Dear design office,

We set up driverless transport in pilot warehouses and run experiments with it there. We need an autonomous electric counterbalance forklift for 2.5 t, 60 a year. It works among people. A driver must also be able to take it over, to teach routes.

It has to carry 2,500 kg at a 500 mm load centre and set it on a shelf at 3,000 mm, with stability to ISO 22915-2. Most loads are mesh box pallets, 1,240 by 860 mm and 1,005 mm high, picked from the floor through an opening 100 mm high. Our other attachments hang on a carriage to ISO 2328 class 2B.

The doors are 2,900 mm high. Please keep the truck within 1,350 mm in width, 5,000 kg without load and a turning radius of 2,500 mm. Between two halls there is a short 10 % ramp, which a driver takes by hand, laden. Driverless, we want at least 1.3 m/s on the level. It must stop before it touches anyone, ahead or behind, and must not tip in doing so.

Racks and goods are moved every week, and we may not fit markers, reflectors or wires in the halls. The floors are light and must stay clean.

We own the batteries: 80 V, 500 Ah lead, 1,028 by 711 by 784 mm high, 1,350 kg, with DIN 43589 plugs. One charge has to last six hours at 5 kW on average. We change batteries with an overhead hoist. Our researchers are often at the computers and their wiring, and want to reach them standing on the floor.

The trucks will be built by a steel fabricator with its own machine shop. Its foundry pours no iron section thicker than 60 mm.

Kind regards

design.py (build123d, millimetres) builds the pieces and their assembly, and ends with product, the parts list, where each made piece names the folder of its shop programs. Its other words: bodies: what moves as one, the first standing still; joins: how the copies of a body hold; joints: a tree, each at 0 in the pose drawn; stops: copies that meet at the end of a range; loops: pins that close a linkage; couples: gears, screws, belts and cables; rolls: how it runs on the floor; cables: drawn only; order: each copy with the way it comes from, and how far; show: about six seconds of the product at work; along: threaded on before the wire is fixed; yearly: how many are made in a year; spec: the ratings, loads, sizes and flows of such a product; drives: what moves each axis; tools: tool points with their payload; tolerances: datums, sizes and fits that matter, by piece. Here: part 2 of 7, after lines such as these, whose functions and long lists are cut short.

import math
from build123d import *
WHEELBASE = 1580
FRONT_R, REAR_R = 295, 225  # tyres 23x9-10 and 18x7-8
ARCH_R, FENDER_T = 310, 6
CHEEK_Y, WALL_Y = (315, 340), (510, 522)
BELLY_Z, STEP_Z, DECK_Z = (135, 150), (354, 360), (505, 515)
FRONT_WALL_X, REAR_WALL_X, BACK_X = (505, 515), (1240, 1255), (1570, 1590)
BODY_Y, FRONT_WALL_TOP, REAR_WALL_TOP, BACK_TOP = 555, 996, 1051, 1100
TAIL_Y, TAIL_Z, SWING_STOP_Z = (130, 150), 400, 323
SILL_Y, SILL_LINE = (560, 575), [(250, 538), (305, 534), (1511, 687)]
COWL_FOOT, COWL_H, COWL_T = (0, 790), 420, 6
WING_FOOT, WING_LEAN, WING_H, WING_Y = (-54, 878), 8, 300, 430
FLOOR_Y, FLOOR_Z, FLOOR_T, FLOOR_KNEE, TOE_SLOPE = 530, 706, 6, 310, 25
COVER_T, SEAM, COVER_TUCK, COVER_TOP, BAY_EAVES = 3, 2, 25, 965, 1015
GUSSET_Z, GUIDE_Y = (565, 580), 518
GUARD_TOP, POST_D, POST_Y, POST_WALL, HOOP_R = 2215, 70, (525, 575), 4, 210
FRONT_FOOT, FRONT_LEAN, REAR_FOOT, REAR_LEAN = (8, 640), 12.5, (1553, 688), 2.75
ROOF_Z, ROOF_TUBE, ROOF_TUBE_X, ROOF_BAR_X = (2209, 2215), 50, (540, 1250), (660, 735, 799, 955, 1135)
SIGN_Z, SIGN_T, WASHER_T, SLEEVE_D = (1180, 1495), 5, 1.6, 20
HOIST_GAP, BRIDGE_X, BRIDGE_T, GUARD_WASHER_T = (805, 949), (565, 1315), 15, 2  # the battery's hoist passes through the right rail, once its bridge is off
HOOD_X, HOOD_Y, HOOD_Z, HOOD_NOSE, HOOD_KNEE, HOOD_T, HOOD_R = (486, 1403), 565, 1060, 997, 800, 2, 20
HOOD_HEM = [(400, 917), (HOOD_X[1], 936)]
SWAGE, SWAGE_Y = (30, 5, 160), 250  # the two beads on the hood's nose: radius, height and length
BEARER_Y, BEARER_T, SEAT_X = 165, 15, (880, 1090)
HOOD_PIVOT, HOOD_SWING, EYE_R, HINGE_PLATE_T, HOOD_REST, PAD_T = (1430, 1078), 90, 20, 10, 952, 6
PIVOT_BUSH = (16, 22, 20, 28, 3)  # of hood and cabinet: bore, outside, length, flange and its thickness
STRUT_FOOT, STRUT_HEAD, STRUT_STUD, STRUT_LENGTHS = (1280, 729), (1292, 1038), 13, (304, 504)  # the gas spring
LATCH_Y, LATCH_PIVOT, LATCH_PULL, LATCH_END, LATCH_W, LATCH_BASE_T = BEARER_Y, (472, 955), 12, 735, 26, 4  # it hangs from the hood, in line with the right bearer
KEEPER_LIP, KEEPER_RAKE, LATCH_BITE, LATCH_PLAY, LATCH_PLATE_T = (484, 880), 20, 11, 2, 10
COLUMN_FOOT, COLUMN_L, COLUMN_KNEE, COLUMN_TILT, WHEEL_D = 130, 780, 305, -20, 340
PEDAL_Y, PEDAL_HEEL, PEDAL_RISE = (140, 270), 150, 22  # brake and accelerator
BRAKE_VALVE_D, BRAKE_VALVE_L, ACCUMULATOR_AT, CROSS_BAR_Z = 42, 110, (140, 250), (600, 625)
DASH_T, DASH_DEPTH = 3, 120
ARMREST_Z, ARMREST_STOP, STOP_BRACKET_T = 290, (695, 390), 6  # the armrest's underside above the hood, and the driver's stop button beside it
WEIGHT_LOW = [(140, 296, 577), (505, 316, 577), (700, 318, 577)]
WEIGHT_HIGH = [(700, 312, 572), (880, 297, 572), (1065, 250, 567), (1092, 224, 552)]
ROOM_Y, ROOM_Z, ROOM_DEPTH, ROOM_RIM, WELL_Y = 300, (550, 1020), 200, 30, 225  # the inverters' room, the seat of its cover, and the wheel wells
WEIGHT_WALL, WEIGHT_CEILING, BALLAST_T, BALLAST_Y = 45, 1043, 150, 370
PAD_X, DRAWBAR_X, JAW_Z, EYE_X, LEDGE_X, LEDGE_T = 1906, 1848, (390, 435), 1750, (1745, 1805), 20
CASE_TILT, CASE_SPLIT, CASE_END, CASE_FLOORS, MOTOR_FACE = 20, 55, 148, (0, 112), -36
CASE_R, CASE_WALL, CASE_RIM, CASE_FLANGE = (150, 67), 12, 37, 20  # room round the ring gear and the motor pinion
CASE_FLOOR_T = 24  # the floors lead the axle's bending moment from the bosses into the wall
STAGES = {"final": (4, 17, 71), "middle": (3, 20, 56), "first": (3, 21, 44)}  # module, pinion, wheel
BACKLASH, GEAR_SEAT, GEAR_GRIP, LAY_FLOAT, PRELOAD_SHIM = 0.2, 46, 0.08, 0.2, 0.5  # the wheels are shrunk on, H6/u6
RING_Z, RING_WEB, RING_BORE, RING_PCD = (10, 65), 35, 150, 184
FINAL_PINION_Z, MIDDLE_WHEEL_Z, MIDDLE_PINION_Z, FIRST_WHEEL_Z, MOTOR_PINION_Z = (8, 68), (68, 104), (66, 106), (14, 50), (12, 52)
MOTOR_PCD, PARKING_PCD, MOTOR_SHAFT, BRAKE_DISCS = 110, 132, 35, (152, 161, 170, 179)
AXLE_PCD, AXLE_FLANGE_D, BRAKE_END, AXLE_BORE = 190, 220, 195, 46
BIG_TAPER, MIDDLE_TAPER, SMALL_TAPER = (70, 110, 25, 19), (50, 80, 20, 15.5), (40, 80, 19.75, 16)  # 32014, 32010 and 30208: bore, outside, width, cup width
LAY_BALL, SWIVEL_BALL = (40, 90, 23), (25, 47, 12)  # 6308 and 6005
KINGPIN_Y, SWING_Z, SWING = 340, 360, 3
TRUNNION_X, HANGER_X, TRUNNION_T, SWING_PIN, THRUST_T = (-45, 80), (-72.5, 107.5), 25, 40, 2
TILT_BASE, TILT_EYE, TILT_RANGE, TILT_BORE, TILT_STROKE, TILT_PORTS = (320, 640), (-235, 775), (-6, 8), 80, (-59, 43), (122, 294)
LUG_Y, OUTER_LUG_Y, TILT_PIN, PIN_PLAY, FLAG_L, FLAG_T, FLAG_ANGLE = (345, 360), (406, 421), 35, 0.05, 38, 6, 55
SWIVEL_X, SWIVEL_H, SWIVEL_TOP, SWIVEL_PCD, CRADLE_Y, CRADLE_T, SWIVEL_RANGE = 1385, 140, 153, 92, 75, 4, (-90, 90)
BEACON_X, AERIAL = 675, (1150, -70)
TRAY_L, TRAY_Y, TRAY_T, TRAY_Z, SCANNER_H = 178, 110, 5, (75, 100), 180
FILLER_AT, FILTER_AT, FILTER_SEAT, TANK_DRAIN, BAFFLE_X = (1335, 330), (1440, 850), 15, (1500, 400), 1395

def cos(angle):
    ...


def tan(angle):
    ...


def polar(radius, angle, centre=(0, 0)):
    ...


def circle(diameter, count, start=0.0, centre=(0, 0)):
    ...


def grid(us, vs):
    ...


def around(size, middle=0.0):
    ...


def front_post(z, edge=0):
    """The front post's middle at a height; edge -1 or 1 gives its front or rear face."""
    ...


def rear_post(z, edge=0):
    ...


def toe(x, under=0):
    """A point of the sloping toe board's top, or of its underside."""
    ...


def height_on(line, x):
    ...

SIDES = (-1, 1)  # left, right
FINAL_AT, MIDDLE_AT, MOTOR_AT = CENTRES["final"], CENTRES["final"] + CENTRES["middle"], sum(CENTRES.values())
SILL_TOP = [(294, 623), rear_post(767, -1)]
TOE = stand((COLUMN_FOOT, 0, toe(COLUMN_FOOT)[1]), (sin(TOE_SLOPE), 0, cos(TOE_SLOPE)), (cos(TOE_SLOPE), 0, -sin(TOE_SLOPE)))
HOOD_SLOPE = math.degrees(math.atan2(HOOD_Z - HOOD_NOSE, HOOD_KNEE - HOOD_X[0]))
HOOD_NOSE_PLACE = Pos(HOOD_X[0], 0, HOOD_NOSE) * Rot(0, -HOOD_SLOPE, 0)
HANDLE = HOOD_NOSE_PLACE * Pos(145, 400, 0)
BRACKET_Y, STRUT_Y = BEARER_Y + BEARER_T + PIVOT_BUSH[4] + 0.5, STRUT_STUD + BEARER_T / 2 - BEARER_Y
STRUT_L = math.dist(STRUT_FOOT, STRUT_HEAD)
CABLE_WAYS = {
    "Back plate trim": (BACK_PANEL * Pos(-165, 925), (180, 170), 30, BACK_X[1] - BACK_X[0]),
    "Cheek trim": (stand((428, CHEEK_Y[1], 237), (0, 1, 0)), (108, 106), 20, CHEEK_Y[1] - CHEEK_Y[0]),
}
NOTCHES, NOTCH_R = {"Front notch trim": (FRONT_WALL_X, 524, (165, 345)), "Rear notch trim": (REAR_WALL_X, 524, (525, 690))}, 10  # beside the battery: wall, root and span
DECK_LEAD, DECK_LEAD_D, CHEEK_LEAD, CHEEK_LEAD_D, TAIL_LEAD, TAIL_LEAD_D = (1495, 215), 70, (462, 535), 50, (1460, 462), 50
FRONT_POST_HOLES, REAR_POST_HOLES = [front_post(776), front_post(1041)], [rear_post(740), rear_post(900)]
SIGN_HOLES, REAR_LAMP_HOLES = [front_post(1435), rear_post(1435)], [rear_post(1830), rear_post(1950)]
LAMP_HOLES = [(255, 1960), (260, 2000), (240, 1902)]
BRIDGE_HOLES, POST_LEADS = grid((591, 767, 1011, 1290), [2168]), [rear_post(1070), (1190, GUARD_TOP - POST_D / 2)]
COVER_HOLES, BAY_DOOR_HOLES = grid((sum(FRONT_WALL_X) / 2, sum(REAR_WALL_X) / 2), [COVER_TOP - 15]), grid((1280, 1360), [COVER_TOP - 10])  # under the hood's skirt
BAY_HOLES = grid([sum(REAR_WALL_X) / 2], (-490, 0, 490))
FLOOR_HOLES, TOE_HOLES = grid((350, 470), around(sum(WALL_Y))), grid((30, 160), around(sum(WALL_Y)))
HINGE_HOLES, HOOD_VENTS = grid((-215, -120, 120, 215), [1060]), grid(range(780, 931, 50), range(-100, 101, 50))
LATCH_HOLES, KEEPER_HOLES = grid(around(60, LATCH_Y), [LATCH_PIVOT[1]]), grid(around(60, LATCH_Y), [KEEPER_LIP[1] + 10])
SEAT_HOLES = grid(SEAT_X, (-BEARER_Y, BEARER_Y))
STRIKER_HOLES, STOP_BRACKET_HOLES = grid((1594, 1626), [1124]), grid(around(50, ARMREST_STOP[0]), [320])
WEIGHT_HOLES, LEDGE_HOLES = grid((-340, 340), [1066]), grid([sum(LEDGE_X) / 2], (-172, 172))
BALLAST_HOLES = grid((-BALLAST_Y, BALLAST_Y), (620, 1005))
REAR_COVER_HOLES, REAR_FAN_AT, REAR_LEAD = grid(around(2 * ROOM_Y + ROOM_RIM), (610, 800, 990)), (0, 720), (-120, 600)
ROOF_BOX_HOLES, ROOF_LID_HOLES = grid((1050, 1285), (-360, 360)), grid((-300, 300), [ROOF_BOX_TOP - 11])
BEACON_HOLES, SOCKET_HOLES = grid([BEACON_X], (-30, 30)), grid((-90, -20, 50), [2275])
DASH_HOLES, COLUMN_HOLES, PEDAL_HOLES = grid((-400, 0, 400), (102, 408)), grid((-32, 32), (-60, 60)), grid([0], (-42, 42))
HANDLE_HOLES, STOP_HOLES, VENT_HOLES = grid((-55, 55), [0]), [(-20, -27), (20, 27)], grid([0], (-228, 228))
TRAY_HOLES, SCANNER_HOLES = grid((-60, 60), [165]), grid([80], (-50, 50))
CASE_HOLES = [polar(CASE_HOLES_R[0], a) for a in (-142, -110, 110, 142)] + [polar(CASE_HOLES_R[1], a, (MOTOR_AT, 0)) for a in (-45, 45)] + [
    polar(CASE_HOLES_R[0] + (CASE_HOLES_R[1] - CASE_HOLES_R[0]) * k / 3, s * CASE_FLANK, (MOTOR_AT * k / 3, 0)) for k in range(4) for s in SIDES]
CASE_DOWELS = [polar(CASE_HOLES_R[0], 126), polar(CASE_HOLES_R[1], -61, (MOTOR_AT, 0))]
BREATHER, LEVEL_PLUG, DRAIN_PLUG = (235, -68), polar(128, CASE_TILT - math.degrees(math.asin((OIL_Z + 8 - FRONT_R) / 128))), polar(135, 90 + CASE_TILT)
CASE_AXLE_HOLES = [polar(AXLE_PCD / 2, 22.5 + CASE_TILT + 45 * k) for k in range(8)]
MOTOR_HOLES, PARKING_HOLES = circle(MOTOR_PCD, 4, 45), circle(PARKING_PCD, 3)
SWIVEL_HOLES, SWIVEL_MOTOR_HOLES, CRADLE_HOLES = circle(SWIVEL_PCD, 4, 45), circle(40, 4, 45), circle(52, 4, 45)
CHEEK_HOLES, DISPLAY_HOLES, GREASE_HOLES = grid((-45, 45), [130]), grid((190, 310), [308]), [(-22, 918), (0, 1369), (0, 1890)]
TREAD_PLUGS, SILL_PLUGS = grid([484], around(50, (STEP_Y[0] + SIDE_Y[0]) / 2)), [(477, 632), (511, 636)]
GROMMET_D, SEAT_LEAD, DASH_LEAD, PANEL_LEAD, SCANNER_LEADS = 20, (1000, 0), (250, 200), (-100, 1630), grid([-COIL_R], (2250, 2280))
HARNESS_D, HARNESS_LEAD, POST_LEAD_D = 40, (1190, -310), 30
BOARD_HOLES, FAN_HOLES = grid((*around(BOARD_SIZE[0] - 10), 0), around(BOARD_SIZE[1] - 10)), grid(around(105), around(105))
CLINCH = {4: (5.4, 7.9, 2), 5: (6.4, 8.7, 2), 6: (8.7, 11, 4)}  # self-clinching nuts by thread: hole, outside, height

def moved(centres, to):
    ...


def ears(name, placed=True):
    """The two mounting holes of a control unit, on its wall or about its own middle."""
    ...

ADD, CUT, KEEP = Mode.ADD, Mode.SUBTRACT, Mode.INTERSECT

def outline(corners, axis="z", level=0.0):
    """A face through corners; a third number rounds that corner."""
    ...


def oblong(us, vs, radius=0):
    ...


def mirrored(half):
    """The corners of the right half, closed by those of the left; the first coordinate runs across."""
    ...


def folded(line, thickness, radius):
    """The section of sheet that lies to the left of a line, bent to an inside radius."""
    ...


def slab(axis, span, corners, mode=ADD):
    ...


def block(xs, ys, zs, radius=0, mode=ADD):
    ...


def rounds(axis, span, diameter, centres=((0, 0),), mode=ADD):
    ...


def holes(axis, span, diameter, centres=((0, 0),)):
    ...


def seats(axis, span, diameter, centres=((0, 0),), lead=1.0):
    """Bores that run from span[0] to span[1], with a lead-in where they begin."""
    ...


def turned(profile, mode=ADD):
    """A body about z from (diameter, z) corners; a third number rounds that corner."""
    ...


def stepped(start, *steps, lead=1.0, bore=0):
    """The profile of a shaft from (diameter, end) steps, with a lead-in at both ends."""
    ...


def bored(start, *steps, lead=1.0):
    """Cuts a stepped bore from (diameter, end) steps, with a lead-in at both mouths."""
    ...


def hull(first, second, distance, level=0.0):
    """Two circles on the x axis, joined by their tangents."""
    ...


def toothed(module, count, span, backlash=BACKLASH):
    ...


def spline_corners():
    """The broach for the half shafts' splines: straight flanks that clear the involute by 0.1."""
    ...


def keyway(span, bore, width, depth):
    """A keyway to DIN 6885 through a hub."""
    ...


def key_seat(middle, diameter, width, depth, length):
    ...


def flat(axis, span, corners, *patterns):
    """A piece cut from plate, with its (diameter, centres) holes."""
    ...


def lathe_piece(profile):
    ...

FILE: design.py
def make_tail_rail():
    (front, rear), ledge = LEDGE_X, DECK_Z[0] - LEDGE_T  # the tongue is the swing stop
    return flat("y", TAIL_Y, [(REAR_WALL_X[1], 330), (1400, TAIL_Z), (WHEELBASE - 35, TAIL_Z, 10), (WHEELBASE - 25, SWING_STOP_Z), (WHEELBASE + 25, SWING_STOP_Z), (WHEELBASE + 35, TAIL_Z, 10), (front - 20, TAIL_Z),
                              (rear, ledge - 30), (rear, ledge), (front, ledge), (front, DECK_Z[0] - 5), (BACK_X[1], DECK_Z[0] - 5), (BACK_X[1], DECK_Z[0]), (REAR_WALL_X[1], DECK_Z[0])], (TAIL_LEAD_D, [TAIL_LEAD]))


def make_weight_ledge():
    return flat("z", (DECK_Z[0] - LEDGE_T, DECK_Z[0]), oblong(LEDGE_X, around(400), 8), (22, LEDGE_HOLES))  # the counterweight stands on it


def make_axle_hanger():
    half = [(45, SWING_Z - 42, 20), (TAIL_Y[0], TAIL_Z + 4), (TAIL_Y[0], TAIL_Z + 66), (105, TAIL_Z + 66), (80, TAIL_Z + 25, 20)]  # the steering hoses pass over it
    return flat("x", (0, TRUNNION_T), mirrored(half), (SWING_PIN, [(0, SWING_Z)]), (8, [(0, SWING_Z + FLAG_L)]))


def make_tilt_lug():
    (x, z), low, high = TILT_BASE, GUSSET_Z[1], FLOOR_Z - FLOOR_T  # the floor plate lies on it
    return flat("y", LUG_Y, [(x - 45, low, 55), (FRONT_WALL_X[0], low), (FRONT_WALL_X[0], high), (x - 45, high, 60)], (TILT_PIN, [TILT_BASE]), (8, [(x + FLAG_L, z)]))


def make_lug_gusset():
    return flat("z", GUSSET_Z, oblong((390, FRONT_WALL_X[0]), (CHEEK_Y[1], WALL_Y[0])))  # it leads the tilt cylinder's pull into both cheeks


def make_cowl_cheek():
    top = polar(WING_H, 90 - WING_LEAN, WING_FOOT)
    with BuildPart() as cheek:
        slab("y", WALL_Y, [(-30, FRONT_R + ARCH_R + FENDER_T), (-30, 770), WING_FOOT, top, (110, 1210, 20), (210, 1157, 30), (190, 1035, 80), (116, 924, 80), (97, 860), toe(97, 1),
                           (FLOOR_KNEE - FLOOR_T * tan(TOE_SLOPE / 2), FLOOR_Z - FLOOR_T), (FRONT_WALL_X[0], FLOOR_Z - FLOOR_T), (FRONT_WALL_X[0], 565), (300, 545), (150, 545), (0, FRONT_R + ARCH_R + FENDER_T)])
        holes("y", WALL_Y, 2 * (ARCH_R + FENDER_T), [(0, FRONT_R)])
        holes("y", WALL_Y, 10, FRONT_POST_HOLES)
        holes("z", (FLOOR_Z - FLOOR_T - 16, FLOOR_Z), 6, [(x, y) for x, y in FLOOR_HOLES if y > 0])
        with Locations(TOE):
            holes("z", (-FLOOR_T - 16, 0), 6, [(x, y) for x, y in TOE_HOLES if y > 0])
    return cheek.part


def make_cowl_plate():
    return flat("z", (-COWL_T, 0), oblong(around(2 * WALL_Y[0]), (0, COWL_H)), (6, DASH_HOLES), (GROMMET_D, [DASH_LEAD]))


def make_cowl_wing():
    return flat("z", (-COWL_T, 0), oblong(around(WALL_Y[0] - WING_Y), (0, WING_H)), (4, moved(STOP_HOLES, (0, 262))), (14, [(0, 262)]))


def weight_plan(z, depth, half, front=0):
    """The counterweight's outline seen from above: an oval behind a flat front, with draft at its flanks."""
    return outline([(x, y, *r) for y, x, *r in mirrored([(half, front), (half - 6, 0.64 * depth, 0.48 * depth), (0.42 * half, depth, 1100)])], "z", z)


def weight_body():
    """The counterweight's outside, before its hollows; x runs back from its front face."""
    top, bottom = WEIGHT_HIGH[-1][0], WEIGHT_LOW[0][0]
    with BuildPart() as body:
        loft([weight_plan(*row) for row in WEIGHT_LOW], ruled=True)
        loft([weight_plan(*row) for row in WEIGHT_HIGH[:-1]])
        loft([weight_plan(*row) for row in WEIGHT_HIGH[-2:]], ruled=True)
        slab("x", (250, PAD_X - BACK_X[1]), oblong(around(2 * TRAY_Y + 20), (bottom + 10, 335), 15))
        slab("y", around(1300), [(-1, bottom + 1), (400, bottom + 10), (400, top - 10), (-1, top - 1)], KEEP)
    return body.part


def weight_hollows():
    """The room for the inverters and the ballast, the hatch with the seat of its cover, the axle's tunnel, the wheel wells and the drawbar's mouth."""
    low, high = ROOM_Z
    rows = [(low, 319, 579), (700, 315, 574), WEIGHT_HIGH[1], (WEIGHT_CEILING, 256, 566)]
    with BuildPart() as hollows:
        loft([weight_plan(z, depth - WEIGHT_WALL, half - WEIGHT_WALL, -5) for z, depth, half in rows], ruled=True)
        slab("z", (low, WEIGHT_CEILING), oblong((ROOM_DEPTH - ROOM_RIM, 400), around(2 * ROOM_Y + 4 * ROOM_RIM), 15), CUT)
        slab("x", (0, ROOM_DEPTH), oblong(around(2 * ROOM_Y), ROOM_Z, 25))
        slab("x", (ROOM_DEPTH, 400), oblong(around(2 * (ROOM_Y + ROOM_RIM)), (low, high + ROOM_RIM - 5), 25))
        slab("y", around(1300), [(-5, 100), (272, 100), (272, DECK_Z[0], 5), (-5, DECK_Z[0])])
        slab("z", JAW_Z, oblong((222, 300), around(120), 25), CUT)
        for s in SIDES:
            slab("x", (-5, 400), [(s * WELL_Y, 100), (s * 700, 100), (s * 700, DECK_Z[0]), (s * WELL_Y, DECK_Z[0], 50)])
        slab("x", (200, 400), oblong(around(190), (JAW_Z[1], DECK_Z[0] - 1), 20))
    return hollows.part


def weight_casting():
    return weight_body() - weight_hollows()


def make_counterweight():
    top = WEIGHT_HIGH[-1][0]
    with BuildPart() as weight:
        add(weight_casting())
        holes("x", (0, 50), 20, WEIGHT_HOLES)
        holes("z", (DECK_Z[0], DECK_Z[0] + 38), 20, moved(LEDGE_HOLES, (-BACK_X[1], 0)))
        holes("z", (top - 40, top), 20, [(EYE_X - BACK_X[1], 0)])  # for a lifting eye, over its centre of gravity
        holes("x", (ROOM_DEPTH - 20, ROOM_DEPTH), 8, REAR_COVER_HOLES)
        holes("x", (PAD_X - BACK_X[1] - 22, PAD_X - BACK_X[1]), 8, moved(TRAY_HOLES, (0, TRAY_Z[1])))
        holes("z", (JAW_Z[0], ROOM_Z[0]), 25, [(DRAWBAR_X - BACK_X[1], 0)])
    return weight.part


def make_ballast():
    """A slab that follows the counterweight's inside; it is tapped in both faces, and serves either side."""
    low, high, inner = ROOM_Z[0] + 6, WEIGHT_CEILING - 6, ROOM_Y - ROOM_RIM
    with BuildPart() as ballast:
        slab("x", around(BALLAST_T), [(inner, low, 20), (497, low, 20), (492, 740, 400), (470, 900, 400), (425, high, 20), (inner, high, 20)])
        for s in SIDES:
            holes("x", (s * BALLAST_T / 2, s * (BALLAST_T / 2 - 50)), 20, [hole for hole in BALLAST_HOLES if hole[0] > 0])
        holes("z", (high - 30, high), 12, [(0, BALLAST_Y)])  # for a lifting eye
    return ballast.part


def make_rear_cover():
    """The hatch of the inverters' room, with their fan and its air outlets."""
    with BuildPart() as cover:
        block(around(2 * (ROOM_Y + ROOM_RIM) - 8), (ROOM_Z[0] + 4, ROOM_Z[1] + ROOM_RIM - 9), (0, COVER_T), 22)
        for y, k in grid((-130, 130), range(6)):
            block(around(200, y), around(8, 880 + 22 * k), (0, COVER_T), 4, CUT)
        holes("z", (0, COVER_T), 9, REAR_COVER_HOLES)
        holes("z", (0, COVER_T), 112, [REAR_FAN_AT])
        holes("z", (0, COVER_T), CLINCH[4][0], moved(FAN_HOLES, REAR_FAN_AT))
        holes("z", (0, COVER_T), GROMMET_D, [REAR_LEAD])
    return cover.part


def make_drawbar_pin():
    return lathe_piece(stepped(-185, (24.5, 0), (40, 16), lead=2))


# The overhead guard
def hoop_corners():
    top = GUARD_TOP - POST_D / 2
    return [FRONT_FOOT, front_post(top), rear_post(top), REAR_FOOT]


def leg_corners(front):
    """The right hoop's front or rear half, from its foot to the hoist's gap."""
    foot, knee = hoop_corners()[:2] if front else hoop_corners()[:1:-1]
    return [foot, knee, (HOIST_GAP[not front], knee[1])]


def guard_tube(corners, bolted, small):
    width, spots = POST_Y[1] - POST_Y[0], [Vector(x, sum(POST_Y) / 2, z) for x, z in corners]
    with BuildPart() as tube:
        with BuildLine() as path:
            FilletPolyline(*spots, radius=HOOP_R)
        with BuildSketch(Plane(spots[0], (0, 1, 0), spots[1] - spots[0])):
            RectangleRounded(width, POST_D, 2 * POST_WALL)
            RectangleRounded(width - 2 * POST_WALL, POST_D - 2 * POST_WALL, POST_WALL, mode=CUT)
        sweep(path=path.line)
        holes("y", POST_Y, SLEEVE_D + 0.1, bolted)
        holes("y", POST_Y, 6.6, small)
    return tube.part


def make_guard_hoop():
    with BuildPart() as hoop:
        add(guard_tube(hoop_corners(), FRONT_POST_HOLES + REAR_POST_HOLES, REAR_LAMP_HOLES + SIGN_HOLES))
        holes("y", (POST_Y[1] - POST_WALL, POST_Y[1]), POST_LEAD_D, POST_LEADS)  # the roof harness runs inside it
    return hoop.part


def make_front_guard_leg():
    return guard_tube(leg_corners(True), FRONT_POST_HOLES + BRIDGE_HOLES[:2], SIGN_HOLES[:1])


def make_rear_guard_leg():
    return guard_tube(leg_corners(False), REAR_POST_HOLES + BRIDGE_HOLES[2:], REAR_LAMP_HOLES + SIGN_HOLES[1:])


def make_bridge_tube():
    span, zs = (HOIST_GAP[0] + SEAM, HOIST_GAP[1] - SEAM), (GUARD_TOP - POST_D, GUARD_TOP)
    with BuildPart() as tube:
        slab("x", span, oblong(POST_Y, zs, 2 * POST_WALL))
        slab("x", span, oblong((POST_Y[0] + POST_WALL, POST_Y[1] - POST_WALL), (zs[0] + POST_WALL, zs[1] - POST_WALL), POST_WALL), CUT)
    return tube.part


def make_bridge_plate():
    return flat("y", (POST_Y[1], POST_Y[1] + BRIDGE_T), oblong(BRIDGE_X, (GUARD_TOP - POST_D + 2, GUARD_TOP - 2), 12), (10, BRIDGE_HOLES))


def make_guard_shim():
    """It slides in round a screw between post and frame; its thickness is chosen to suit the two weldments."""
    return flat("z", (0, POST_Y[0] - WALL_Y[1]), [(-20, -20, 4), (20, -20, 4), (20, -6), (-6, -6, 6), (-6, 6, 6), (20, 6), (20, 20, 4), (-20, 20, 4)])


def make_guard_sleeve():
    return lathe_piece(oblong((13, SLEEVE_D), (POST_Y[0] - POST_Y[1], 0)))  # it keeps the screw from crushing the post


def make_sill():
    return flat("y", SILL_Y, [front_post(640, 1), *SILL_LINE[:2], (rear_post(689, -1)[0], 689), SILL_TOP[1], (*SILL_TOP[0], 60), front_post(703, 1)], (8, SILL_PLUGS))


def make_roof_tube():
    with BuildPart() as tube:
        slab("y", around(2 * POST_Y[0]), oblong(around(ROOF_TUBE), (-ROOF_TUBE, 0), 6))
        slab("y", around(2 * POST_Y[0]), oblong(around(ROOF_TUBE - 6), (3 - ROOF_TUBE, -3), 3), CUT)
    return tube.part


def make_roof_bar():
    return flat("y", around(2 * POST_Y[0]), oblong(around(8), (-ROOF_TUBE, 0)))


def make_visor():
    return flat("z", (2184, 2190), oblong((314, ROOF_TUBE_X[0] - ROOF_TUBE / 2), around(900), 12))


def make_roof_plate():
    corners = [(x, y, *r) for y, x, *r in mirrored([(415, ROOF_BAR_X[3] - 4, 15), (415, 1335, 15), (90, 1335, 15), (90, 1470, 40)])]
    return flat("z", ROOF_Z, corners, (6, ROOF_BOX_HOLES + ears("WLAN client") + ears("Swivel driver") + ears("Roof terminals") + moved(SWIVEL_HOLES, (SWIVEL_X, 0))), (5.5, moved(SWIVEL_MOTOR_HOLES, (SWIVEL_X, 0))), (24, [(SWIVEL_X, 0)]), (HARNESS_D, [HARNESS_LEAD]))


def make_beacon_plate():
    return flat("z", ROOF_Z, oblong((BEACON_X - 45, ROOF_BAR_X[1] + 15), around(100), 10), (6, BEACON_HOLES), (32, [(BEACON_X, 0)]))


def make_lamp_bracket():
    return flat("y", (POST_Y[0] - 6, POST_Y[0]), [(222, 1885, 8), (295, 1885), (320, 2015), (245, 2015, 8)], (6.6, LAMP_HOLES))


def make_sign():
    low, high = SIGN_Z
    return flat("y", (POST_Y[1], POST_Y[1] + SIGN_T), [(95, low), (1564, low), (1550, high), (165, high)], (8, SIGN_HOLES), (5, moved(SIGN_HOLES, (0, 14))))


# Covers and the driver's place
def hood_shell(inset=0.0, bottom=900, rear=HOOD_X[1]):
    """The hood as a solid, its faces moved in by inset."""
    front, half = HOOD_X[0] + inset, HOOD_Y - inset
    with BuildPart() as shell:
        slab("y", around(2 * half), [(front, bottom), (front, HOOD_NOSE + inset * (tan(HOOD_SLOPE) - 1 / cos(HOOD_SLOPE))), (HOOD_KNEE + inset * tan(HOOD_SLOPE / 2), HOOD_Z - inset, 600 - inset), (rear, HOOD_Z - inset), (rear, bottom)])
        fillet(shell.edges().filter_by(Axis.Z).group_by(Axis.X)[0], HOOD_R + 5 - inset)
        fillet([e for e in shell.edges() if e.bounding_box().min.Z > bottom + 50 and e.center().X < rear - 1 and not (abs(e.center().Y) < 1 and e.center().X > front + 30)], HOOD_R - inset)
        radius, high, long = SWAGE
        with Locations([HOOD_NOSE_PLACE * Pos(60, s * SWAGE_Y, high - radius) * Rot(0, 90, 0) for s in SIDES]):
            add(lathe_piece([(0, inset - radius), (2 * (radius - inset), inset - radius, radius - inset), (2 * (radius - inset), long + radius - inset, radius - inset), (0, long + radius - inset)]))
        fillet([e for e in shell.edges() if abs(abs(e.center().Y) - SWAGE_Y) < radius and abs(HOOD_NOSE_PLACE.z_axis.direction.dot(e.center() - HOOD_NOSE_PLACE.position) + inset) < 0.01], HOOD_R + inset)
    return shell.part


def make_hood():
    with BuildPart() as hood:
        add(hood_shell())
        add(hood_shell(HOOD_T), mode=CUT)
        slab("y", around(1200), [HOOD_HEM[0], (*HOOD_HEM[1], 25), (HOOD_X[1], 1100), (HOOD_HEM[0][0], 1100)], KEEP)
        holes("z", (HOOD_Z - 5, HOOD_Z), 9, SEAT_HOLES)
        holes("z", (HOOD_Z - 5, HOOD_Z), GROMMET_D, [SEAT_LEAD])
        holes("z", (HOOD_NOSE, HOOD_Z), 30, HOOD_VENTS)  # under the seat they air the top of the battery's room
        holes("x", (HOOD_X[0], HOOD_X[0] + HOOD_T), 9, LATCH_HOLES)
        with Locations(HANDLE):
            holes("z", (-5, 0), 6.6, HANDLE_HOLES)
    return hood.part


def make_hood_bearer():
    """It carries hood and seat from the hinge to a pad on the front bulkhead; the flat top of its eye meets the hood's stop."""
    (x, z), under, rest, front = HOOD_PIVOT, HOOD_Z - HOOD_T, HOOD_REST + PAD_T, HOOD_X[0] + HOOD_T + LATCH_PLATE_T
    with BuildPart() as bearer:
        slab("y", around(BEARER_T), [(front, rest), (front, 990), (HOOD_KNEE + 65, under), (HOOD_X[1] + 3, under), (HOOD_X[1] + 3, z + EYE_R), (x + EYE_R - 1, z + EYE_R, EYE_R - 1), (x + EYE_R - 1, 1030, 25),
                                     (1330, 1000, 100), (760, 1000, 200), (540, rest)])
        holes("z", (under - 24, under), 8, grid(SEAT_X, [0]))
        holes("y", around(BEARER_T), PIVOT_BUSH[1], [HOOD_PIVOT])
        holes("y", around(BEARER_T), 8, [STRUT_HEAD])
    return bearer.part


def make_hood_pad():
    return flat("z", (HOOD_REST, HOOD_REST + PAD_T), oblong(FRONT_WALL_X, around(34)))


def make_hinge_plate():
    return flat("x", (BACK_X[0] - HINGE_PLATE_T, BACK_X[0]), oblong(around(470), (1020, BACK_TOP), 8), (12, HINGE_HOLES))


def make_hood_bracket():
    (x, z), rear = HOOD_PIVOT, BACK_X[0] - HINGE_PLATE_T
    return flat("y", around(BEARER_T), [(x - EYE_R, z - EYE_R, EYE_R), (1502, z - EYE_R, 20), (rear, 1022), (rear, BACK_TOP), (x - EYE_R, BACK_TOP, EYE_R)], (12, [HOOD_PIVOT]))


def make_hood_stop():
    front = HOOD_PIVOT[0] + EYE_R
    return flat("y", around(2 * BRACKET_Y - BEARER_T), oblong((front, front + 25), (BACK_TOP - 20, BACK_TOP)))


def ball_socket(z):
    """The gas spring's end at this height, round its stud's ball."""
    rounds("x", (-7, 9), 20, [(0, z)])
    add(Pos(0, 0, z) * Solid.make_sphere(6.55), mode=CUT)
    holes("x", (-8, 0), 9, [(0, z)])


def make_strut_rod():
    with BuildPart() as rod:
        turned(stepped(8, (14, 24), (10, 250), (18.9, 262), lead=0.5))
        ball_socket(0)
    return rod.part


def make_strut_tube():
    piston = 250 + STRUT_L - STRUT_LENGTHS[1]  # where the piston's underside stands in it at full length
    with BuildPart() as tube:
        turned(stepped(STRUT_L - 277, (22, STRUT_L - 24), (14, STRUT_L - 8)))
        holes("z", (piston, piston + 12 + STRUT_LENGTHS[1] - STRUT_LENGTHS[0]), 19)
        holes("z", (STRUT_L - 277, piston), 10.1)
        ball_socket(STRUT_L)
    return tube.part


def make_ball_stud():
    with BuildPart() as stud:
        turned(stepped(-10, (8, 0), (7, STRUT_STUD), lead=0.6))
        slab("z", (0, 4), hexagon(13))
        add(Pos(0, 0, STRUT_STUD) * Solid.make_sphere(6.5))
    return stud.part


def make_latch_plate():
    """It backs the hood's wall, and leads the latch's pull into the bearer that the seat is screwed to."""
    wall = HOOD_X[0] + HOOD_T
    return flat("x", (wall, wall + LATCH_PLATE_T), oblong(around(90, LATCH_Y), around(46, LATCH_PIVOT[1]), 4), (8, LATCH_HOLES))


def make_latch_base():
    (x, z), span = LATCH_PIVOT, (HOOD_X[0] - LATCH_BASE_T, HOOD_X[0])
    with BuildPart() as base:
        slab("x", span, oblong(around(80, LATCH_Y), around(36, z), 5))
        for y in around(LATCH_W + 5.4, LATCH_Y):
            slab("y", around(5, y), [(x - 10, z - 10, 8), (span[0], z - 16), (span[0], z + 16), (x - 10, z + 10, 8)])
        rounds("y", around(LATCH_W + 5, LATCH_Y), 8, [LATCH_PIVOT])
        holes("x", span, 9, LATCH_HOLES)
    return base.part


def keeper_face(x):
    """A point of the keeper's underside; its rake turns a pull on the hood toward closing the hook."""
    return x, KEEPER_LIP[1] + (x - KEEPER_LIP[0]) * tan(KEEPER_RAKE)


def make_latch_keeper():
    (x, z), span = KEEPER_LIP, (FRONT_WALL_X[0] - LATCH_BASE_T, FRONT_WALL_X[0])
    with BuildPart() as keeper:
        slab("x", span, oblong(around(80, LATCH_Y), around(40, z + 10), 5))
        slab("y", around(LATCH_W + 8, LATCH_Y), [KEEPER_LIP, keeper_face(span[0]), (span[0], z + 30), (x + 12, z + 30), (x, z + 10)])
        for y, height in KEEPER_HOLES:
            slab("x", span, oblong(around(9, y), around(15, height), 4.5), CUT)
    return keeper.part


def make_latch_hook():
    """Its spring holds the tooth under the keeper, whose slope pushes it aside in closing; a pull at the lever's lower end lets go."""
    (x, z), back, lip = LATCH_PIVOT, KEEPER_LIP[0] - 3, KEEPER_LIP[1]
    root, tip = moved([keeper_face(back), keeper_face(KEEPER_LIP[0] + LATCH_BITE)], (0, -LATCH_PLAY))
    with BuildPart() as hook:
        slab("y", around(LATCH_W, LATCH_Y), [(x - 7, z), (x - 7, LATCH_END + 25, 40), (x - 15, LATCH_END, 2), (x - 9, LATCH_END, 2), (x - 1, LATCH_END + 25, 40), (x + 3, lip - 35, 30), (tip[0], tip[1] - 5), tip, root, (back, lip + 35), (x + 7, z)])
        rounds("y", around(LATCH_W, LATCH_Y), 17, [LATCH_PIVOT])
        holes("y", around(LATCH_W, LATCH_Y), 8.1, [LATCH_PIVOT])
    return hook.part


def behind_sill(x):
    """A point of a side cover's lower edge, which stands behind the sill."""
    return x, height_on(SILL_TOP, x) - COVER_TUCK


def make_battery_cover():
    front, rear = FRONT_WALL_X[0] - 5, REAR_WALL_X[1] - SEAM / 2
    return flat("y", (BODY_Y, BODY_Y + COVER_T), [behind_sill(front), behind_sill(rear), (rear, COVER_TOP), (front, COVER_TOP)], (6.6, COVER_HOLES))


def make_bay_door():
    """It opens the bay behind the battery: the fuses on the left, the oil filter and drain on the right."""
    front, top = REAR_WALL_X[1] + SEAM / 2, BAY_EAVES - SEAM
    return flat("y", (BODY_Y, BODY_Y + COVER_T), [behind_sill(front), behind_sill(SILL_TOP[1][0] - 3), (rear_post(top, -1)[0] - 3, top), (front, top)], (6.6, BAY_DOOR_HOLES))


def make_bay_cover():
    half, top, front = BODY_Y + COVER_T, REAR_WALL_TOP + COVER_T, REAR_WALL_X[1] + 3
    with BuildPart() as cover:
        slab("x", (front, 1497), folded([(half, BAY_EAVES), (half, top), (-half, top), (-half, BAY_EAVES)], COVER_T, 14))
        block((REAR_WALL_X[0], front), around(1040), (REAR_WALL_TOP, top))
        for span in ((-BEARER_Y - 15, STRUT_Y + 28), (BEARER_Y - 47, BEARER_Y + 15)):  # for the hood's bearers, its gas spring and the seat's lead
            block((1200, HOOD_PIVOT[0] + EYE_R + 8), span, (REAR_WALL_TOP, top), 8, CUT)
        holes("z", (REAR_WALL_TOP, top), 120, [FILLER_AT])
        holes("z", (REAR_WALL_TOP, top), 6.6, BAY_HOLES)
    return cover.part


def make_floor_plate():
    return flat("z", (FLOOR_Z - FLOOR_T, FLOOR_Z), oblong((FLOOR_KNEE + 1, FRONT_WALL_X[0] - 2), around(2 * FLOOR_Y), 4), (6.6, FLOOR_HOLES))


def make_toe_board():
    corners = [(x, y, *r) for y, x, *r in mirrored([(WALL_Y[0] - 2, -115), (WALL_Y[0] - 2, -20), (FLOOR_Y, -20), (FLOOR_Y, 196)])]
    return flat("z", (-FLOOR_T, 0), corners, (6.6, TOE_HOLES), (9, COLUMN_HOLES), (60, [(0, 0)]), (BRAKE_VALVE_D + 2, [(PEDAL_HEEL, PEDAL_Y[0])]), (12, [(PEDAL_HEEL, PEDAL_Y[1])]),
                *((6, moved(PEDAL_HOLES, (PEDAL_HEEL, y))) for y in PEDAL_Y))


def make_floor_mat():
    return flat("z", (FLOOR_Z, FLOOR_Z + 5), oblong((FLOOR_KNEE + 8, FRONT_WALL_X[0] - 4), around(1016), 10))


def make_toe_mat():
    return flat("z", (0, 5), [(-100, -505, 10), (192, -505, 10), (192, PEDAL_Y[0] - 60, 10), (55, PEDAL_Y[0] - 60, 10), (55, -80, 10), (-100, -80, 10)])


def dash_form(inset=0.0):
    """The dash as a solid, its faces moved in by inset."""
    with BuildPart() as form:
        loft([outline(oblong(around(width - 1.7 * inset), (low + 0.4 * inset, high - 0.9 * inset), radius - 0.7 * inset), "z", z - inset)
              for width, low, high, radius, z in ((976, 116, 394, 60, DASH_T), (940, 235, 380, 45, DASH_DEPTH))], ruled=True)
        fillet(form.edges().group_by(Axis.Z)[-1], 22 - inset)
    return form.part


def make_dash():
    with BuildPart() as dash:
        block(around(1016), (92, 418), (0, DASH_T))
        add(dash_form())
        add(dash_form(DASH_T), mode=CUT)
        holes("z", (0, DASH_T), 6.6, DASH_HOLES)
        holes("z", (DASH_DEPTH - 5, DASH_DEPTH), 6.6, DISPLAY_HOLES)
        holes("z", (DASH_DEPTH - 5, DASH_DEPTH), 14, [(250, 308)])
    return dash.part


def make_display():
    with BuildPart() as display:
        block(around(170, 250), around(90, 308), (DASH_DEPTH, DASH_DEPTH + 30), 12)
        block(around(130, 250), around(60, 308), (DASH_DEPTH + 28, DASH_DEPTH + 30), 4, CUT)
        holes("z", (DASH_DEPTH, DASH_DEPTH + 12), 6, DISPLAY_HOLES)
    return display.part


def make_steering_column():
    with BuildPart() as column:
        block(around(90), around(146), (0, 10), 8)
        block(around(86), around(90), (10, 130), 10)  # the orbital unit
        rounds("z", (130, COLUMN_KNEE + 13), 54)
        rounds("y", around(90), 16, [(0, COLUMN_KNEE)])
        holes("z", (0, 10), 9, COLUMN_HOLES)
    return column.part


def make_column_head():
    """It tilts forward, so that the hood and the battery pass the wheel."""
    with BuildPart() as head:
        loft([outline(oblong((-32, back), around(width), 22), "z", z) for z, back, width in ((290, 60, 110), (350, 105, 150), (620, 80, 150), (690, 40, 90))], ruled=True)
        block((-45, 38), around(54.4), (290, COLUMN_KNEE + 26), mode=CUT)
        holes("y", around(90.4), 16.1, [(0, COLUMN_KNEE)])
        rounds("y", (-105, -70), 10, [(50, 400)])  # the lever of its lock
        holes("z", (560, 690), 24.1)
        holes("z", (560, 570), 32)
    return head.part


def make_steering_wheel():
    with BuildPart() as wheel:
        turned([(0, 560.1), (31, 560.1), (31, 569.9), (24, 569.9), (24, 692), (70, 692), (96, 735, 8), (96, 755, 10), (0, 755)])
        turned(oblong((WHEEL_D - 56, WHEEL_D), around(28, COLUMN_L), 12))
        for angle in (0, 115, 245):
            with Locations(Rot(0, 0, angle + 3) * Pos(96, 0, 758) * Rot(0, -20, 0)):
                Box(124, 26, 12)
        knob = [polar(WHEEL_D / 2 - 14, 215)]
        rounds("z", (COLUMN_L + 4, COLUMN_L + 22), 12, knob)
        rounds("z", (COLUMN_L + 22, COLUMN_L + 44), 40, knob)
    return wheel.part


def make_pedal_base(brake_valve=False):
    with BuildPart() as base:
        block(around(50), around(104), (0, 5), 6)
        for span in ((-32, -22), (22, 32)):
            slab("y", span, [(-16, 5), (16, 5), (16, 40, 14), (-16, 40, 14)])
        rounds("y", around(64), 10, [(0, 25)])
        if brake_valve:
            turned(stepped(-BRAKE_VALVE_L, (BRAKE_VALVE_D, 0), lead=2))
        holes("z", (0, 5), 6.6, PEDAL_HOLES)
    return base.part


def make_pedal():
    with BuildPart() as pedal:
        rounds("y", around(43.6), 28, [(0, 25)])
        with Locations(Pos(0, 0, 25) * Rot(0, PEDAL_RISE, 0) * Pos(-100, 0, 8)):
            Box(200, 43.6, 10)
            with Locations((-30, 0, 6)):
                Box(140, 76, 8)
        holes("y", around(44), 10.1, [(0, 25)])
    return pedal.part


def make_seat():
    with BuildPart() as seat:
        for s in SIDES:
            block((700, 1115), around(50, s * BEARER_Y), (0, 6))
            for x0, x1 in ((715, 1050), (1050, 715)):  # scissor suspension
                slab("y", around(8, s * (BEARER_Y - 20)), [(x0 - 25, 6), (x0 + 25, 6), (x1 + 25, 62), (x1 - 25, 62)])
            rounds("y", around(20, s * (BEARER_Y - 20)), 16, [((715 + 1050) / 2, 34)])
            rounds("y", around(46, s * 240), 24, [(1075, 100)])  # the back's pivot
        block((680, 1080), around(400), (62, 85), 30)
        for width, side in ((480, [(615, 82, 25), (1075, 82, 25), (1075, 150, 25), (860, 145, 400), (615, 175, 40)]),
                            (460, [(1000, 125, 20), (1110, 100, 25), (1140, 400, 200), (1138, 520, 35), (1050, 520, 40), (1010, 330, 400)])):
            with BuildPart() as cushion:
                slab("y", around(width), side)
                fillet([e for face in cushion.faces().filter_by(Plane.XZ) for e in face.edges()], 16)
        for s, wide in zip(SIDES, (70, 34)):  # the lap belt's retractor and its buckle
            slab("y", around(36, s * 240), oblong(around(wide, 1075), (75, 160), 12))
        holes("z", (0, 6), 9, SEAT_HOLES)
        holes("y", (215, 240), 8, grid((900, 1000), [115]))
    return seat.part

def make_armrest():
    low = ARMREST_Z
    with BuildPart() as arm:  # with the three mini-levers
        slab("y", (240, 248), [(875, 95), (1025, 95), (1000, low), (900, low)])
        slab("y", (240, 350), [(640, low, 15), (1020, low, 15), (1020, 345, 20), (790, 345, 40), (740, 365, 20), (640, 345, 15)])
        for y in (265, 295, 325):
            rounds("z", (340, 400), 12, [(690, y)])
            rounds("z", (400, 422), 22, [(690, y)])
        holes("y", (240, 248), 9, grid((900, 1000), [115]))
        holes("z", (low, low + 14), 6, STOP_BRACKET_HOLES)
    return arm.part


def make_stop_bracket():
    """It carries the driver's stop button beside the mini-levers."""
    (x, y), top = ARMREST_STOP, HOOD_Z + ARMREST_Z
    return flat("z", (top - STOP_BRACKET_T, top), oblong(around(76, x), (y - 86, y + 38), 8), (6.6, STOP_BRACKET_HOLES), (4, moved(STOP_HOLES, ARMREST_STOP)), (14, [ARMREST_STOP]))


def make_hood_handle():
    with BuildPart() as handle:
        slab("y", around(16), folded([(62, 0), (62, 46), (-62, 46), (-62, 0)], 14, 4))
        holes("z", (0, 14), 6, HANDLE_HOLES)
    return handle.part


# Standard parts
CAP_HEADS = {3: 5.5, 4: 7, 5: 8.5, 6: 10, 8: 13, 10: 16, 12: 18, 16: 24, 20: 30}
HEX_HEADS = {8: (13, 5.3), 10: (16, 6.4), 12: (18, 7.5), 16: (24, 10), 20: (30, 12.5)}
BUTTON_HEADS = {4: (7.6, 2.2), 5: (9.5, 2.75), 6: (10.5, 3.3), 8: (14, 4.4), 10: (17.5, 5.5)}


def hexagon(across_flats):
    return circle(across_flats / cos(30), 6)


def screw_size(name):
    standard, size = name.split(" M")
    return standard, *map(int, size.split("x"))


def make_screw(name):
    standard, d, length = screw_size(name)
    with BuildPart() as screw:
        turned([(0, -length), (d - 1.2, -length), (d, 0.6 - length), (d, 0), (0, 0)])
        if standard == "ISO10642":
            turned([(0, -0.62 * d), (d, -0.62 * d), (2.24 * d, 0), (0, 0)])
            slab("z", (-0.4 * d, 0), hexagon(0.66 * d), CUT)
        elif standard == "ISO4017":
            slab("z", (0, HEX_HEADS[d][1]), hexagon(HEX_HEADS[d][0]))
        elif standard == "ISO4762":
            turned([(0, 0), (CAP_HEADS[d], 0), (CAP_HEADS[d], 0.9 * d), (CAP_HEADS[d] - 0.2 * d, d), (0, d)])
            slab("z", (0.45 * d, d), hexagon(0.8 * d), CUT)
        elif standard == "ISO7380":
            across, high = BUTTON_HEADS[d]
            turned([(0, 0), (across, 0), (across, 0.15 * high), (0.8 * across, 0.65 * high), (0.5 * across, high), (0, high)])
            slab("z", (0.4 * high, high), hexagon(0.62 * d), CUT)
        else:
            slab("z", (-0.4 * d, 0), hexagon(0.5 * d), CUT)
    return screw.part


def make_nut(thread, across_flats, high):
    return flat("z", (0, high), hexagon(across_flats), (thread, [(0, 0)]))


def make_nylon_nut():
    with BuildPart() as nut:
        slab("z", (0, 5.2), hexagon(10))
        turned([(0, 5.2), (9.4, 5.2), (8, 7), (0, 7)])
        holes("z", (0, 7), 6)
    return nut.part


def make_clinch_nut(thread):
    hole, outside, high = CLINCH[thread]
    return lathe_piece([(thread, -0.9), (hole, -0.9), (hole, 0), (outside, 0), (outside, high), (thread, high)])


def make_taper_plug():
    with BuildPart() as plug:
        turned(stepped(-10, (16, 0), lead=0.9))
        slab("z", (-5, 0), hexagon(8), CUT)
    return plug.part


def make_breather():
    with BuildPart() as breather:
        turned(stepped(-10, (16, 0), (20, 22)))
        slab("z", (0, 8), hexagon(22))
    return breather.part


def make_circlip():
    groove = MOTOR_SHAFT - 2
    with BuildPart() as clip:
        rounds("z", (0, 1.5), groove + 6.2, [(0, 0.8)])
        block(around(15), (-groove / 2 - 5, -12), (0, 1.5), 2)
        holes("z", (0, 1.5), groove)
        block(around(5), (-groove, 0), (0, 1.5), mode=CUT)
        holes("z", (0, 1.5), 2.5, grid(around(10), [-19]))
    return clip.part


def make_ring(bore, outside, length):
    """A bush, standoff or dowel."""
    return lathe_piece(stepped(0, (outside, length), lead=min(0.5, (outside - bore) / 5), bore=bore))


def make_diamond_pin():
    with BuildPart() as pin:
        turned(stepped(0, (10.025, 15), (9.99, 30), lead=0.5))
        for s in SIDES:
            slab("z", (15, 30), [(s * x, y) for x, y in ((1, -5.2), (4, 0), (1, 5.2), (6, 6), (6, -6))], CUT)
    return pin.part


def make_washer(bore, outside, thickness):
    return lathe_piece(oblong((bore, outside), (0, thickness)))


def make_grommet(wall, hole=GROMMET_D):
    return lathe_piece([(hole - 5, -wall - 2), (hole + 0.4, -wall - 2), (hole + 2.4, -wall), (hole, -wall), (hole, 0), (hole + 6, 0), (hole + 4, 2), (hole - 5, 2)])


def make_edge_trim(name):
    place, (long, wide), radius, wall = CABLE_WAYS[name]
    with BuildPart() as trim:
        for grow, span, mode in ((6, (0, 2), ADD), (0, (-wall, 0), ADD), (2.4, (-wall - 2, -wall), ADD), (-5, (-wall - 2, 2), CUT)):
            block(around(long + grow), around(wide + grow), span, radius + grow / 2, mode)
    return trim.part


def make_notch_trim(name):
    wall, root, (low, high) = NOTCHES[name]
    front, rear = around(wall[1] - wall[0])
    with BuildPart() as trim:
        for grow, span, mode in ((3, (front - 2, front), ADD), (0, (front, rear), ADD), (1.2, (rear, rear + 2), ADD), (-2.5, (front - 2, rear + 2), CUT)):
            slab("x", span, oblong((root - grow, 2 * BODY_Y), around(high - low + 2 * grow), NOTCH_R + grow), mode)
        block(around(40), (0, BODY_Y - 2), around(400), mode=KEEP)
    return trim.part


def make_slotted_nut(thread, outside, high):
    with BuildPart() as nut:
        turned([(thread, 0), (outside - 7, 0), (outside, 2), (outside, high), (thread, high)])
        with PolarLocations(outside / 2, 4):
            Box(6, 7, 3 * high, mode=CUT)
    return nut.part


def make_seal(shaft, bore, wide):
    return lathe_piece([(shaft + 4, 0), (bore - 1, 0), (bore, 1), (bore, wide), (bore - 5, wide), (bore - 5, 2), (shaft + 7, 2), (shaft + 7, wide - 1), (shaft + 3, wide - 1), (shaft, 0.7 * wide)])


def race(size, z):
    """The diameter of a taper bearing's outer raceway."""
    bore, outside, wide, cup = size
    return outside - 0.3 * (outside - bore) + 0.45 * z


def make_taper_cup(size):
    bore, outside, wide, cup = size
    return lathe_piece([(race(size, 0), 0), (outside - 2, 0), (outside, 1), (outside, cup), (race(size, cup), cup)])


def make_taper_cone(size):
    bore, outside, wide, cup = size  # its rollers are drawn as one ring
    return lathe_piece([(bore, 2), (bore + 9, 2), (bore + 9, 3), (race(size, 3) - 0.06, 3), (race(size, cup - 1) - 0.06, cup - 1), (bore + 20, wide - 3), (bore + 16, wide), (bore + 2, wide), (bore, wide - 1)])


def ball_track(size, gap):
    bore, outside, wide = size
    land, crest = bore + 0.3 * (outside - bore) + gap, bore + 0.7 * (outside - bore) + gap
    return [(land, 0), (land, 0.2 * wide - gap), (crest, 0.4 * wide - gap), (crest, 0.6 * wide + gap), (land, 0.8 * wide + gap), (land, wide)]


def make_ball_inner(size):
    return lathe_piece([(size[0], 0, 0.6), *ball_track(size, 0), (size[0], size[2], 0.6)])


def make_ball_outer(size):
    bore, outside, wide = size
    track = ball_track(size, 0.04)[1:-1]
    return lathe_piece([(outside, 0, 0.6), (track[1][0], 0), (track[0][0], 0.1 * wide), *track, (track[0][0], 0.9 * wide), (track[1][0], wide), (outside, wide, 0.6)])


def make_key(width, high, length):
    return flat("x", (0, high), oblong(around(width), around(length), width / 2))


# The drive axle but for its wheels; its flanges are closed with liquid sealant
def drafted(radii, low, high, mode=ADD):
    """A part of the gear case that has its radii at low and grows by its draft toward high."""
    grow = abs(high - low) * tan(2)
    loft([hull(*radii, MOTOR_AT, low), hull(radii[0] + grow, radii[1] + grow, MOTOR_AT, high)], ruled=True, mode=mode)


def case_room(side, stock=0.0, mode=ADD):
    drafted(CASE_R, CASE_FLOORS[side > 0], CASE_SPLIT - side * stock, mode)
    if side < 0:
        turned([(0, -CASE_FLOORS[1]), (160, -CASE_FLOORS[1], 6), (168, CASE_FLOORS[0] + 1), (0, CASE_FLOORS[0] + 1)], mode)
    floor = side * CASE_FLOORS[1]  # a cast cone leads the differential's cup into its seat
    turned([(0, floor), (BIG_TAPER[1] + 14, floor), (BIG_TAPER[1] - 10, floor + side * 7), (0, floor + side * 7)], mode)


def case_casting(side, stock=0.0, hollow=True):
    """A half of the gear case as cast, with stock on the faces that are milled."""
    floor, split = CASE_FLOORS[side > 0], CASE_SPLIT - side * stock
    back, pad = floor + side * CASE_FLOOR_T, (CASE_END if side > 0 else MOTOR_FACE) + side * stock
    with BuildPart() as casting:
        drafted([r + CASE_WALL for r in CASE_R], back, CASE_SPLIT + side * 5)
        drafted([r + CASE_RIM for r in CASE_R], CASE_SPLIT + side * CASE_FLANGE, split)
        if side > 0:
            drafted([r - stock * tan(2) for r in (112, 78)], pad, back - side)
        else:
            drafted((70, 66), MOTOR_FACE + 3, back - side)
            add(Pos(MOTOR_AT, 0) * lathe_piece([(0, pad), (152 - 2 * stock * tan(2), pad), (152 + 2 * (back + 1 - MOTOR_FACE) * tan(2), back + 1), (0, back + 1)]))
            turned([(0, -CASE_END - stock), (224 - 2 * stock * tan(2), -CASE_END - stock), (224 + 2 * (CASE_END + back) * tan(2), back), (0, back)])
        if hollow:
            case_room(side, stock, CUT)
        for x, way in ((-CASE_R[0] - CASE_WALL - 4, -1), (MOTOR_AT + CASE_R[1] + CASE_WALL + 4, 1)):  # the flange is short at both ends
            ends = (split - side, CASE_SPLIT + side * (CASE_FLANGE + 1))
            slab("y", around(400), [(x + way * (1 + stock * tan(2)), ends[0]), (x + way * 40, ends[0]), (x + way * 40, ends[1]), (x + way * 0.2, ends[1])], CUT)
    return casting.part


def case_features(side):
    floor = CASE_FLOORS[side > 0]
    seats("z", (side * CASE_END, side * CASE_FLOORS[1]), BIG_TAPER[1])
    holes("z", (side * (CASE_END - 30), side * CASE_END), 12, CASE_AXLE_HOLES)
    seats("z", (floor, floor + side * LAY_BALL[2] + LAY_FLOAT * (side > 0)), LAY_BALL[1], [(FINAL_AT, 0), (MIDDLE_AT, 0)])
    holes("z", (CASE_SPLIT, CASE_SPLIT + side * CASE_FLANGE), 13.5 if side > 0 else 12, CASE_HOLES)
    seats("z", (CASE_SPLIT, CASE_SPLIT + side * CASE_FLANGE), 10, CASE_DOWELS)


def make_left_gear_case():
    with BuildPart() as case:
        add(case_casting(-1))
        case_features(-1)
        seats("z", (MOTOR_FACE, 0), 70, [(MOTOR_AT, 0)])
        holes("z", (MOTOR_FACE, 0), 13.5, moved(MOTOR_HOLES, (MOTOR_AT, 0)))
        holes("z", (-13, 0), 20, moved(MOTOR_HOLES, (MOTOR_AT, 0)))
    return case.part


def make_right_gear_case():
    with BuildPart() as case:
        add(case_casting(1))
        case_features(1)
        holes("z", (CASE_FLOORS[1], CASE_END), 34, [(MOTOR_AT, 0)])
        seats("z", (CASE_END, CASE_END - 8), 47, [(MOTOR_AT, 0)])
        holes("z", (CASE_END - 18, CASE_END), 8, moved(PARKING_HOLES, (MOTOR_AT, 0)))
        holes("z", (CASE_FLOORS[1], CASE_END), 16, [BREATHER, LEVEL_PLUG, DRAIN_PLUG])
    return case.part


def make_ring_gear():
    module, pinion, wheel = STAGES["final"]
    with BuildPart() as gear:
        toothed(module, wheel, RING_Z)
        bored(RING_Z[0], (232, RING_WEB), (RING_BORE, RING_Z[1]))
        holes("z", RING_Z, 12, circle(RING_PCD, 8))
    return gear.part


def keyed_gear(module, count, span, bore, key):
    with BuildPart() as gear:
        toothed(module, count, span)
        bored(span[0], (bore, span[1]))
        keyway(span, bore, *key)
    return gear.part


def make_middle_wheel():
    return keyed_gear(STAGES["middle"][0], STAGES["middle"][2], MIDDLE_WHEEL_Z, GEAR_SEAT, (14, 3.8))


def make_first_wheel():
    return keyed_gear(STAGES["first"][0], STAGES["first"][2], FIRST_WHEEL_Z, GEAR_SEAT, (14, 3.8))


def make_motor_pinion():
    return keyed_gear(*STAGES["first"][:2], MOTOR_PINION_Z, MOTOR_SHAFT, (10, 3.3))


def make_final_shaft():
    (low, high), journal = CASE_FLOORS, LAY_BALL[0]
    with BuildPart() as shaft:
        turned(stepped(low - LAY_BALL[2] + 1, (journal, low), (50, FINAL_PINION_Z[1]), (GEAR_SEAT + GEAR_GRIP, high), (journal, high + LAY_BALL[2] - 1)))
        toothed(*STAGES["final"][:2], FINAL_PINION_Z)
        key_seat(sum(MIDDLE_WHEEL_Z) / 2 + 2, GEAR_SEAT, 14, 5.5, 32)
    return shaft.part


def make_middle_shaft():
    (low, high), journal = CASE_FLOORS, LAY_BALL[0]
    with BuildPart() as shaft:
        turned(stepped(low - LAY_BALL[2] + 1, (journal, low), (GEAR_SEAT + GEAR_GRIP, FIRST_WHEEL_Z[1]), (52, high), (journal, high + LAY_BALL[2] - 1)))
        toothed(*STAGES["middle"][:2], MIDDLE_PINION_Z)
        key_seat(sum(FIRST_WHEEL_Z) / 2 - 2, GEAR_SEAT, 14, 5.5, 32)
    return shaft.part


def make_differential():
    seat = CASE_END - 10 - BIG_TAPER[2]
    with BuildPart() as case:
        turned(stepped(10 - CASE_END, (70, -seat), (86, -65), (RING_BORE, RING_WEB - 15), (214, RING_WEB), (RING_BORE, 65), (86, seat), (70, CASE_END - 10), bore=AXLE_BORE))
        holes("z", around(124.4), 60.1)
        holes("z", around(84.2), 114)
        for turn in range(0, 360, 90):  # the cross and its four bevel pinions
            with Locations(Rot(0, 0, turn) * Rot(0, 90, 0)):
                rounds("z", (0, 60), 20)
                with Locations((0, 0, 44)):
                    Cone(15, 26, 20)
        rounds("z", around(31.8), 52)
        holes("z", (RING_WEB - 15, RING_WEB), 13.5, circle(RING_PCD, 8))
    return case.part


def make_side_gear():
    with BuildPart() as gear:
        turned([(0, 16), (66, 16), (110, 28), (110, 42), (60, 42), (60, 62), (0, 62)])
        slab("z", (16, 62), spline_corners(), CUT)
    return gear.part
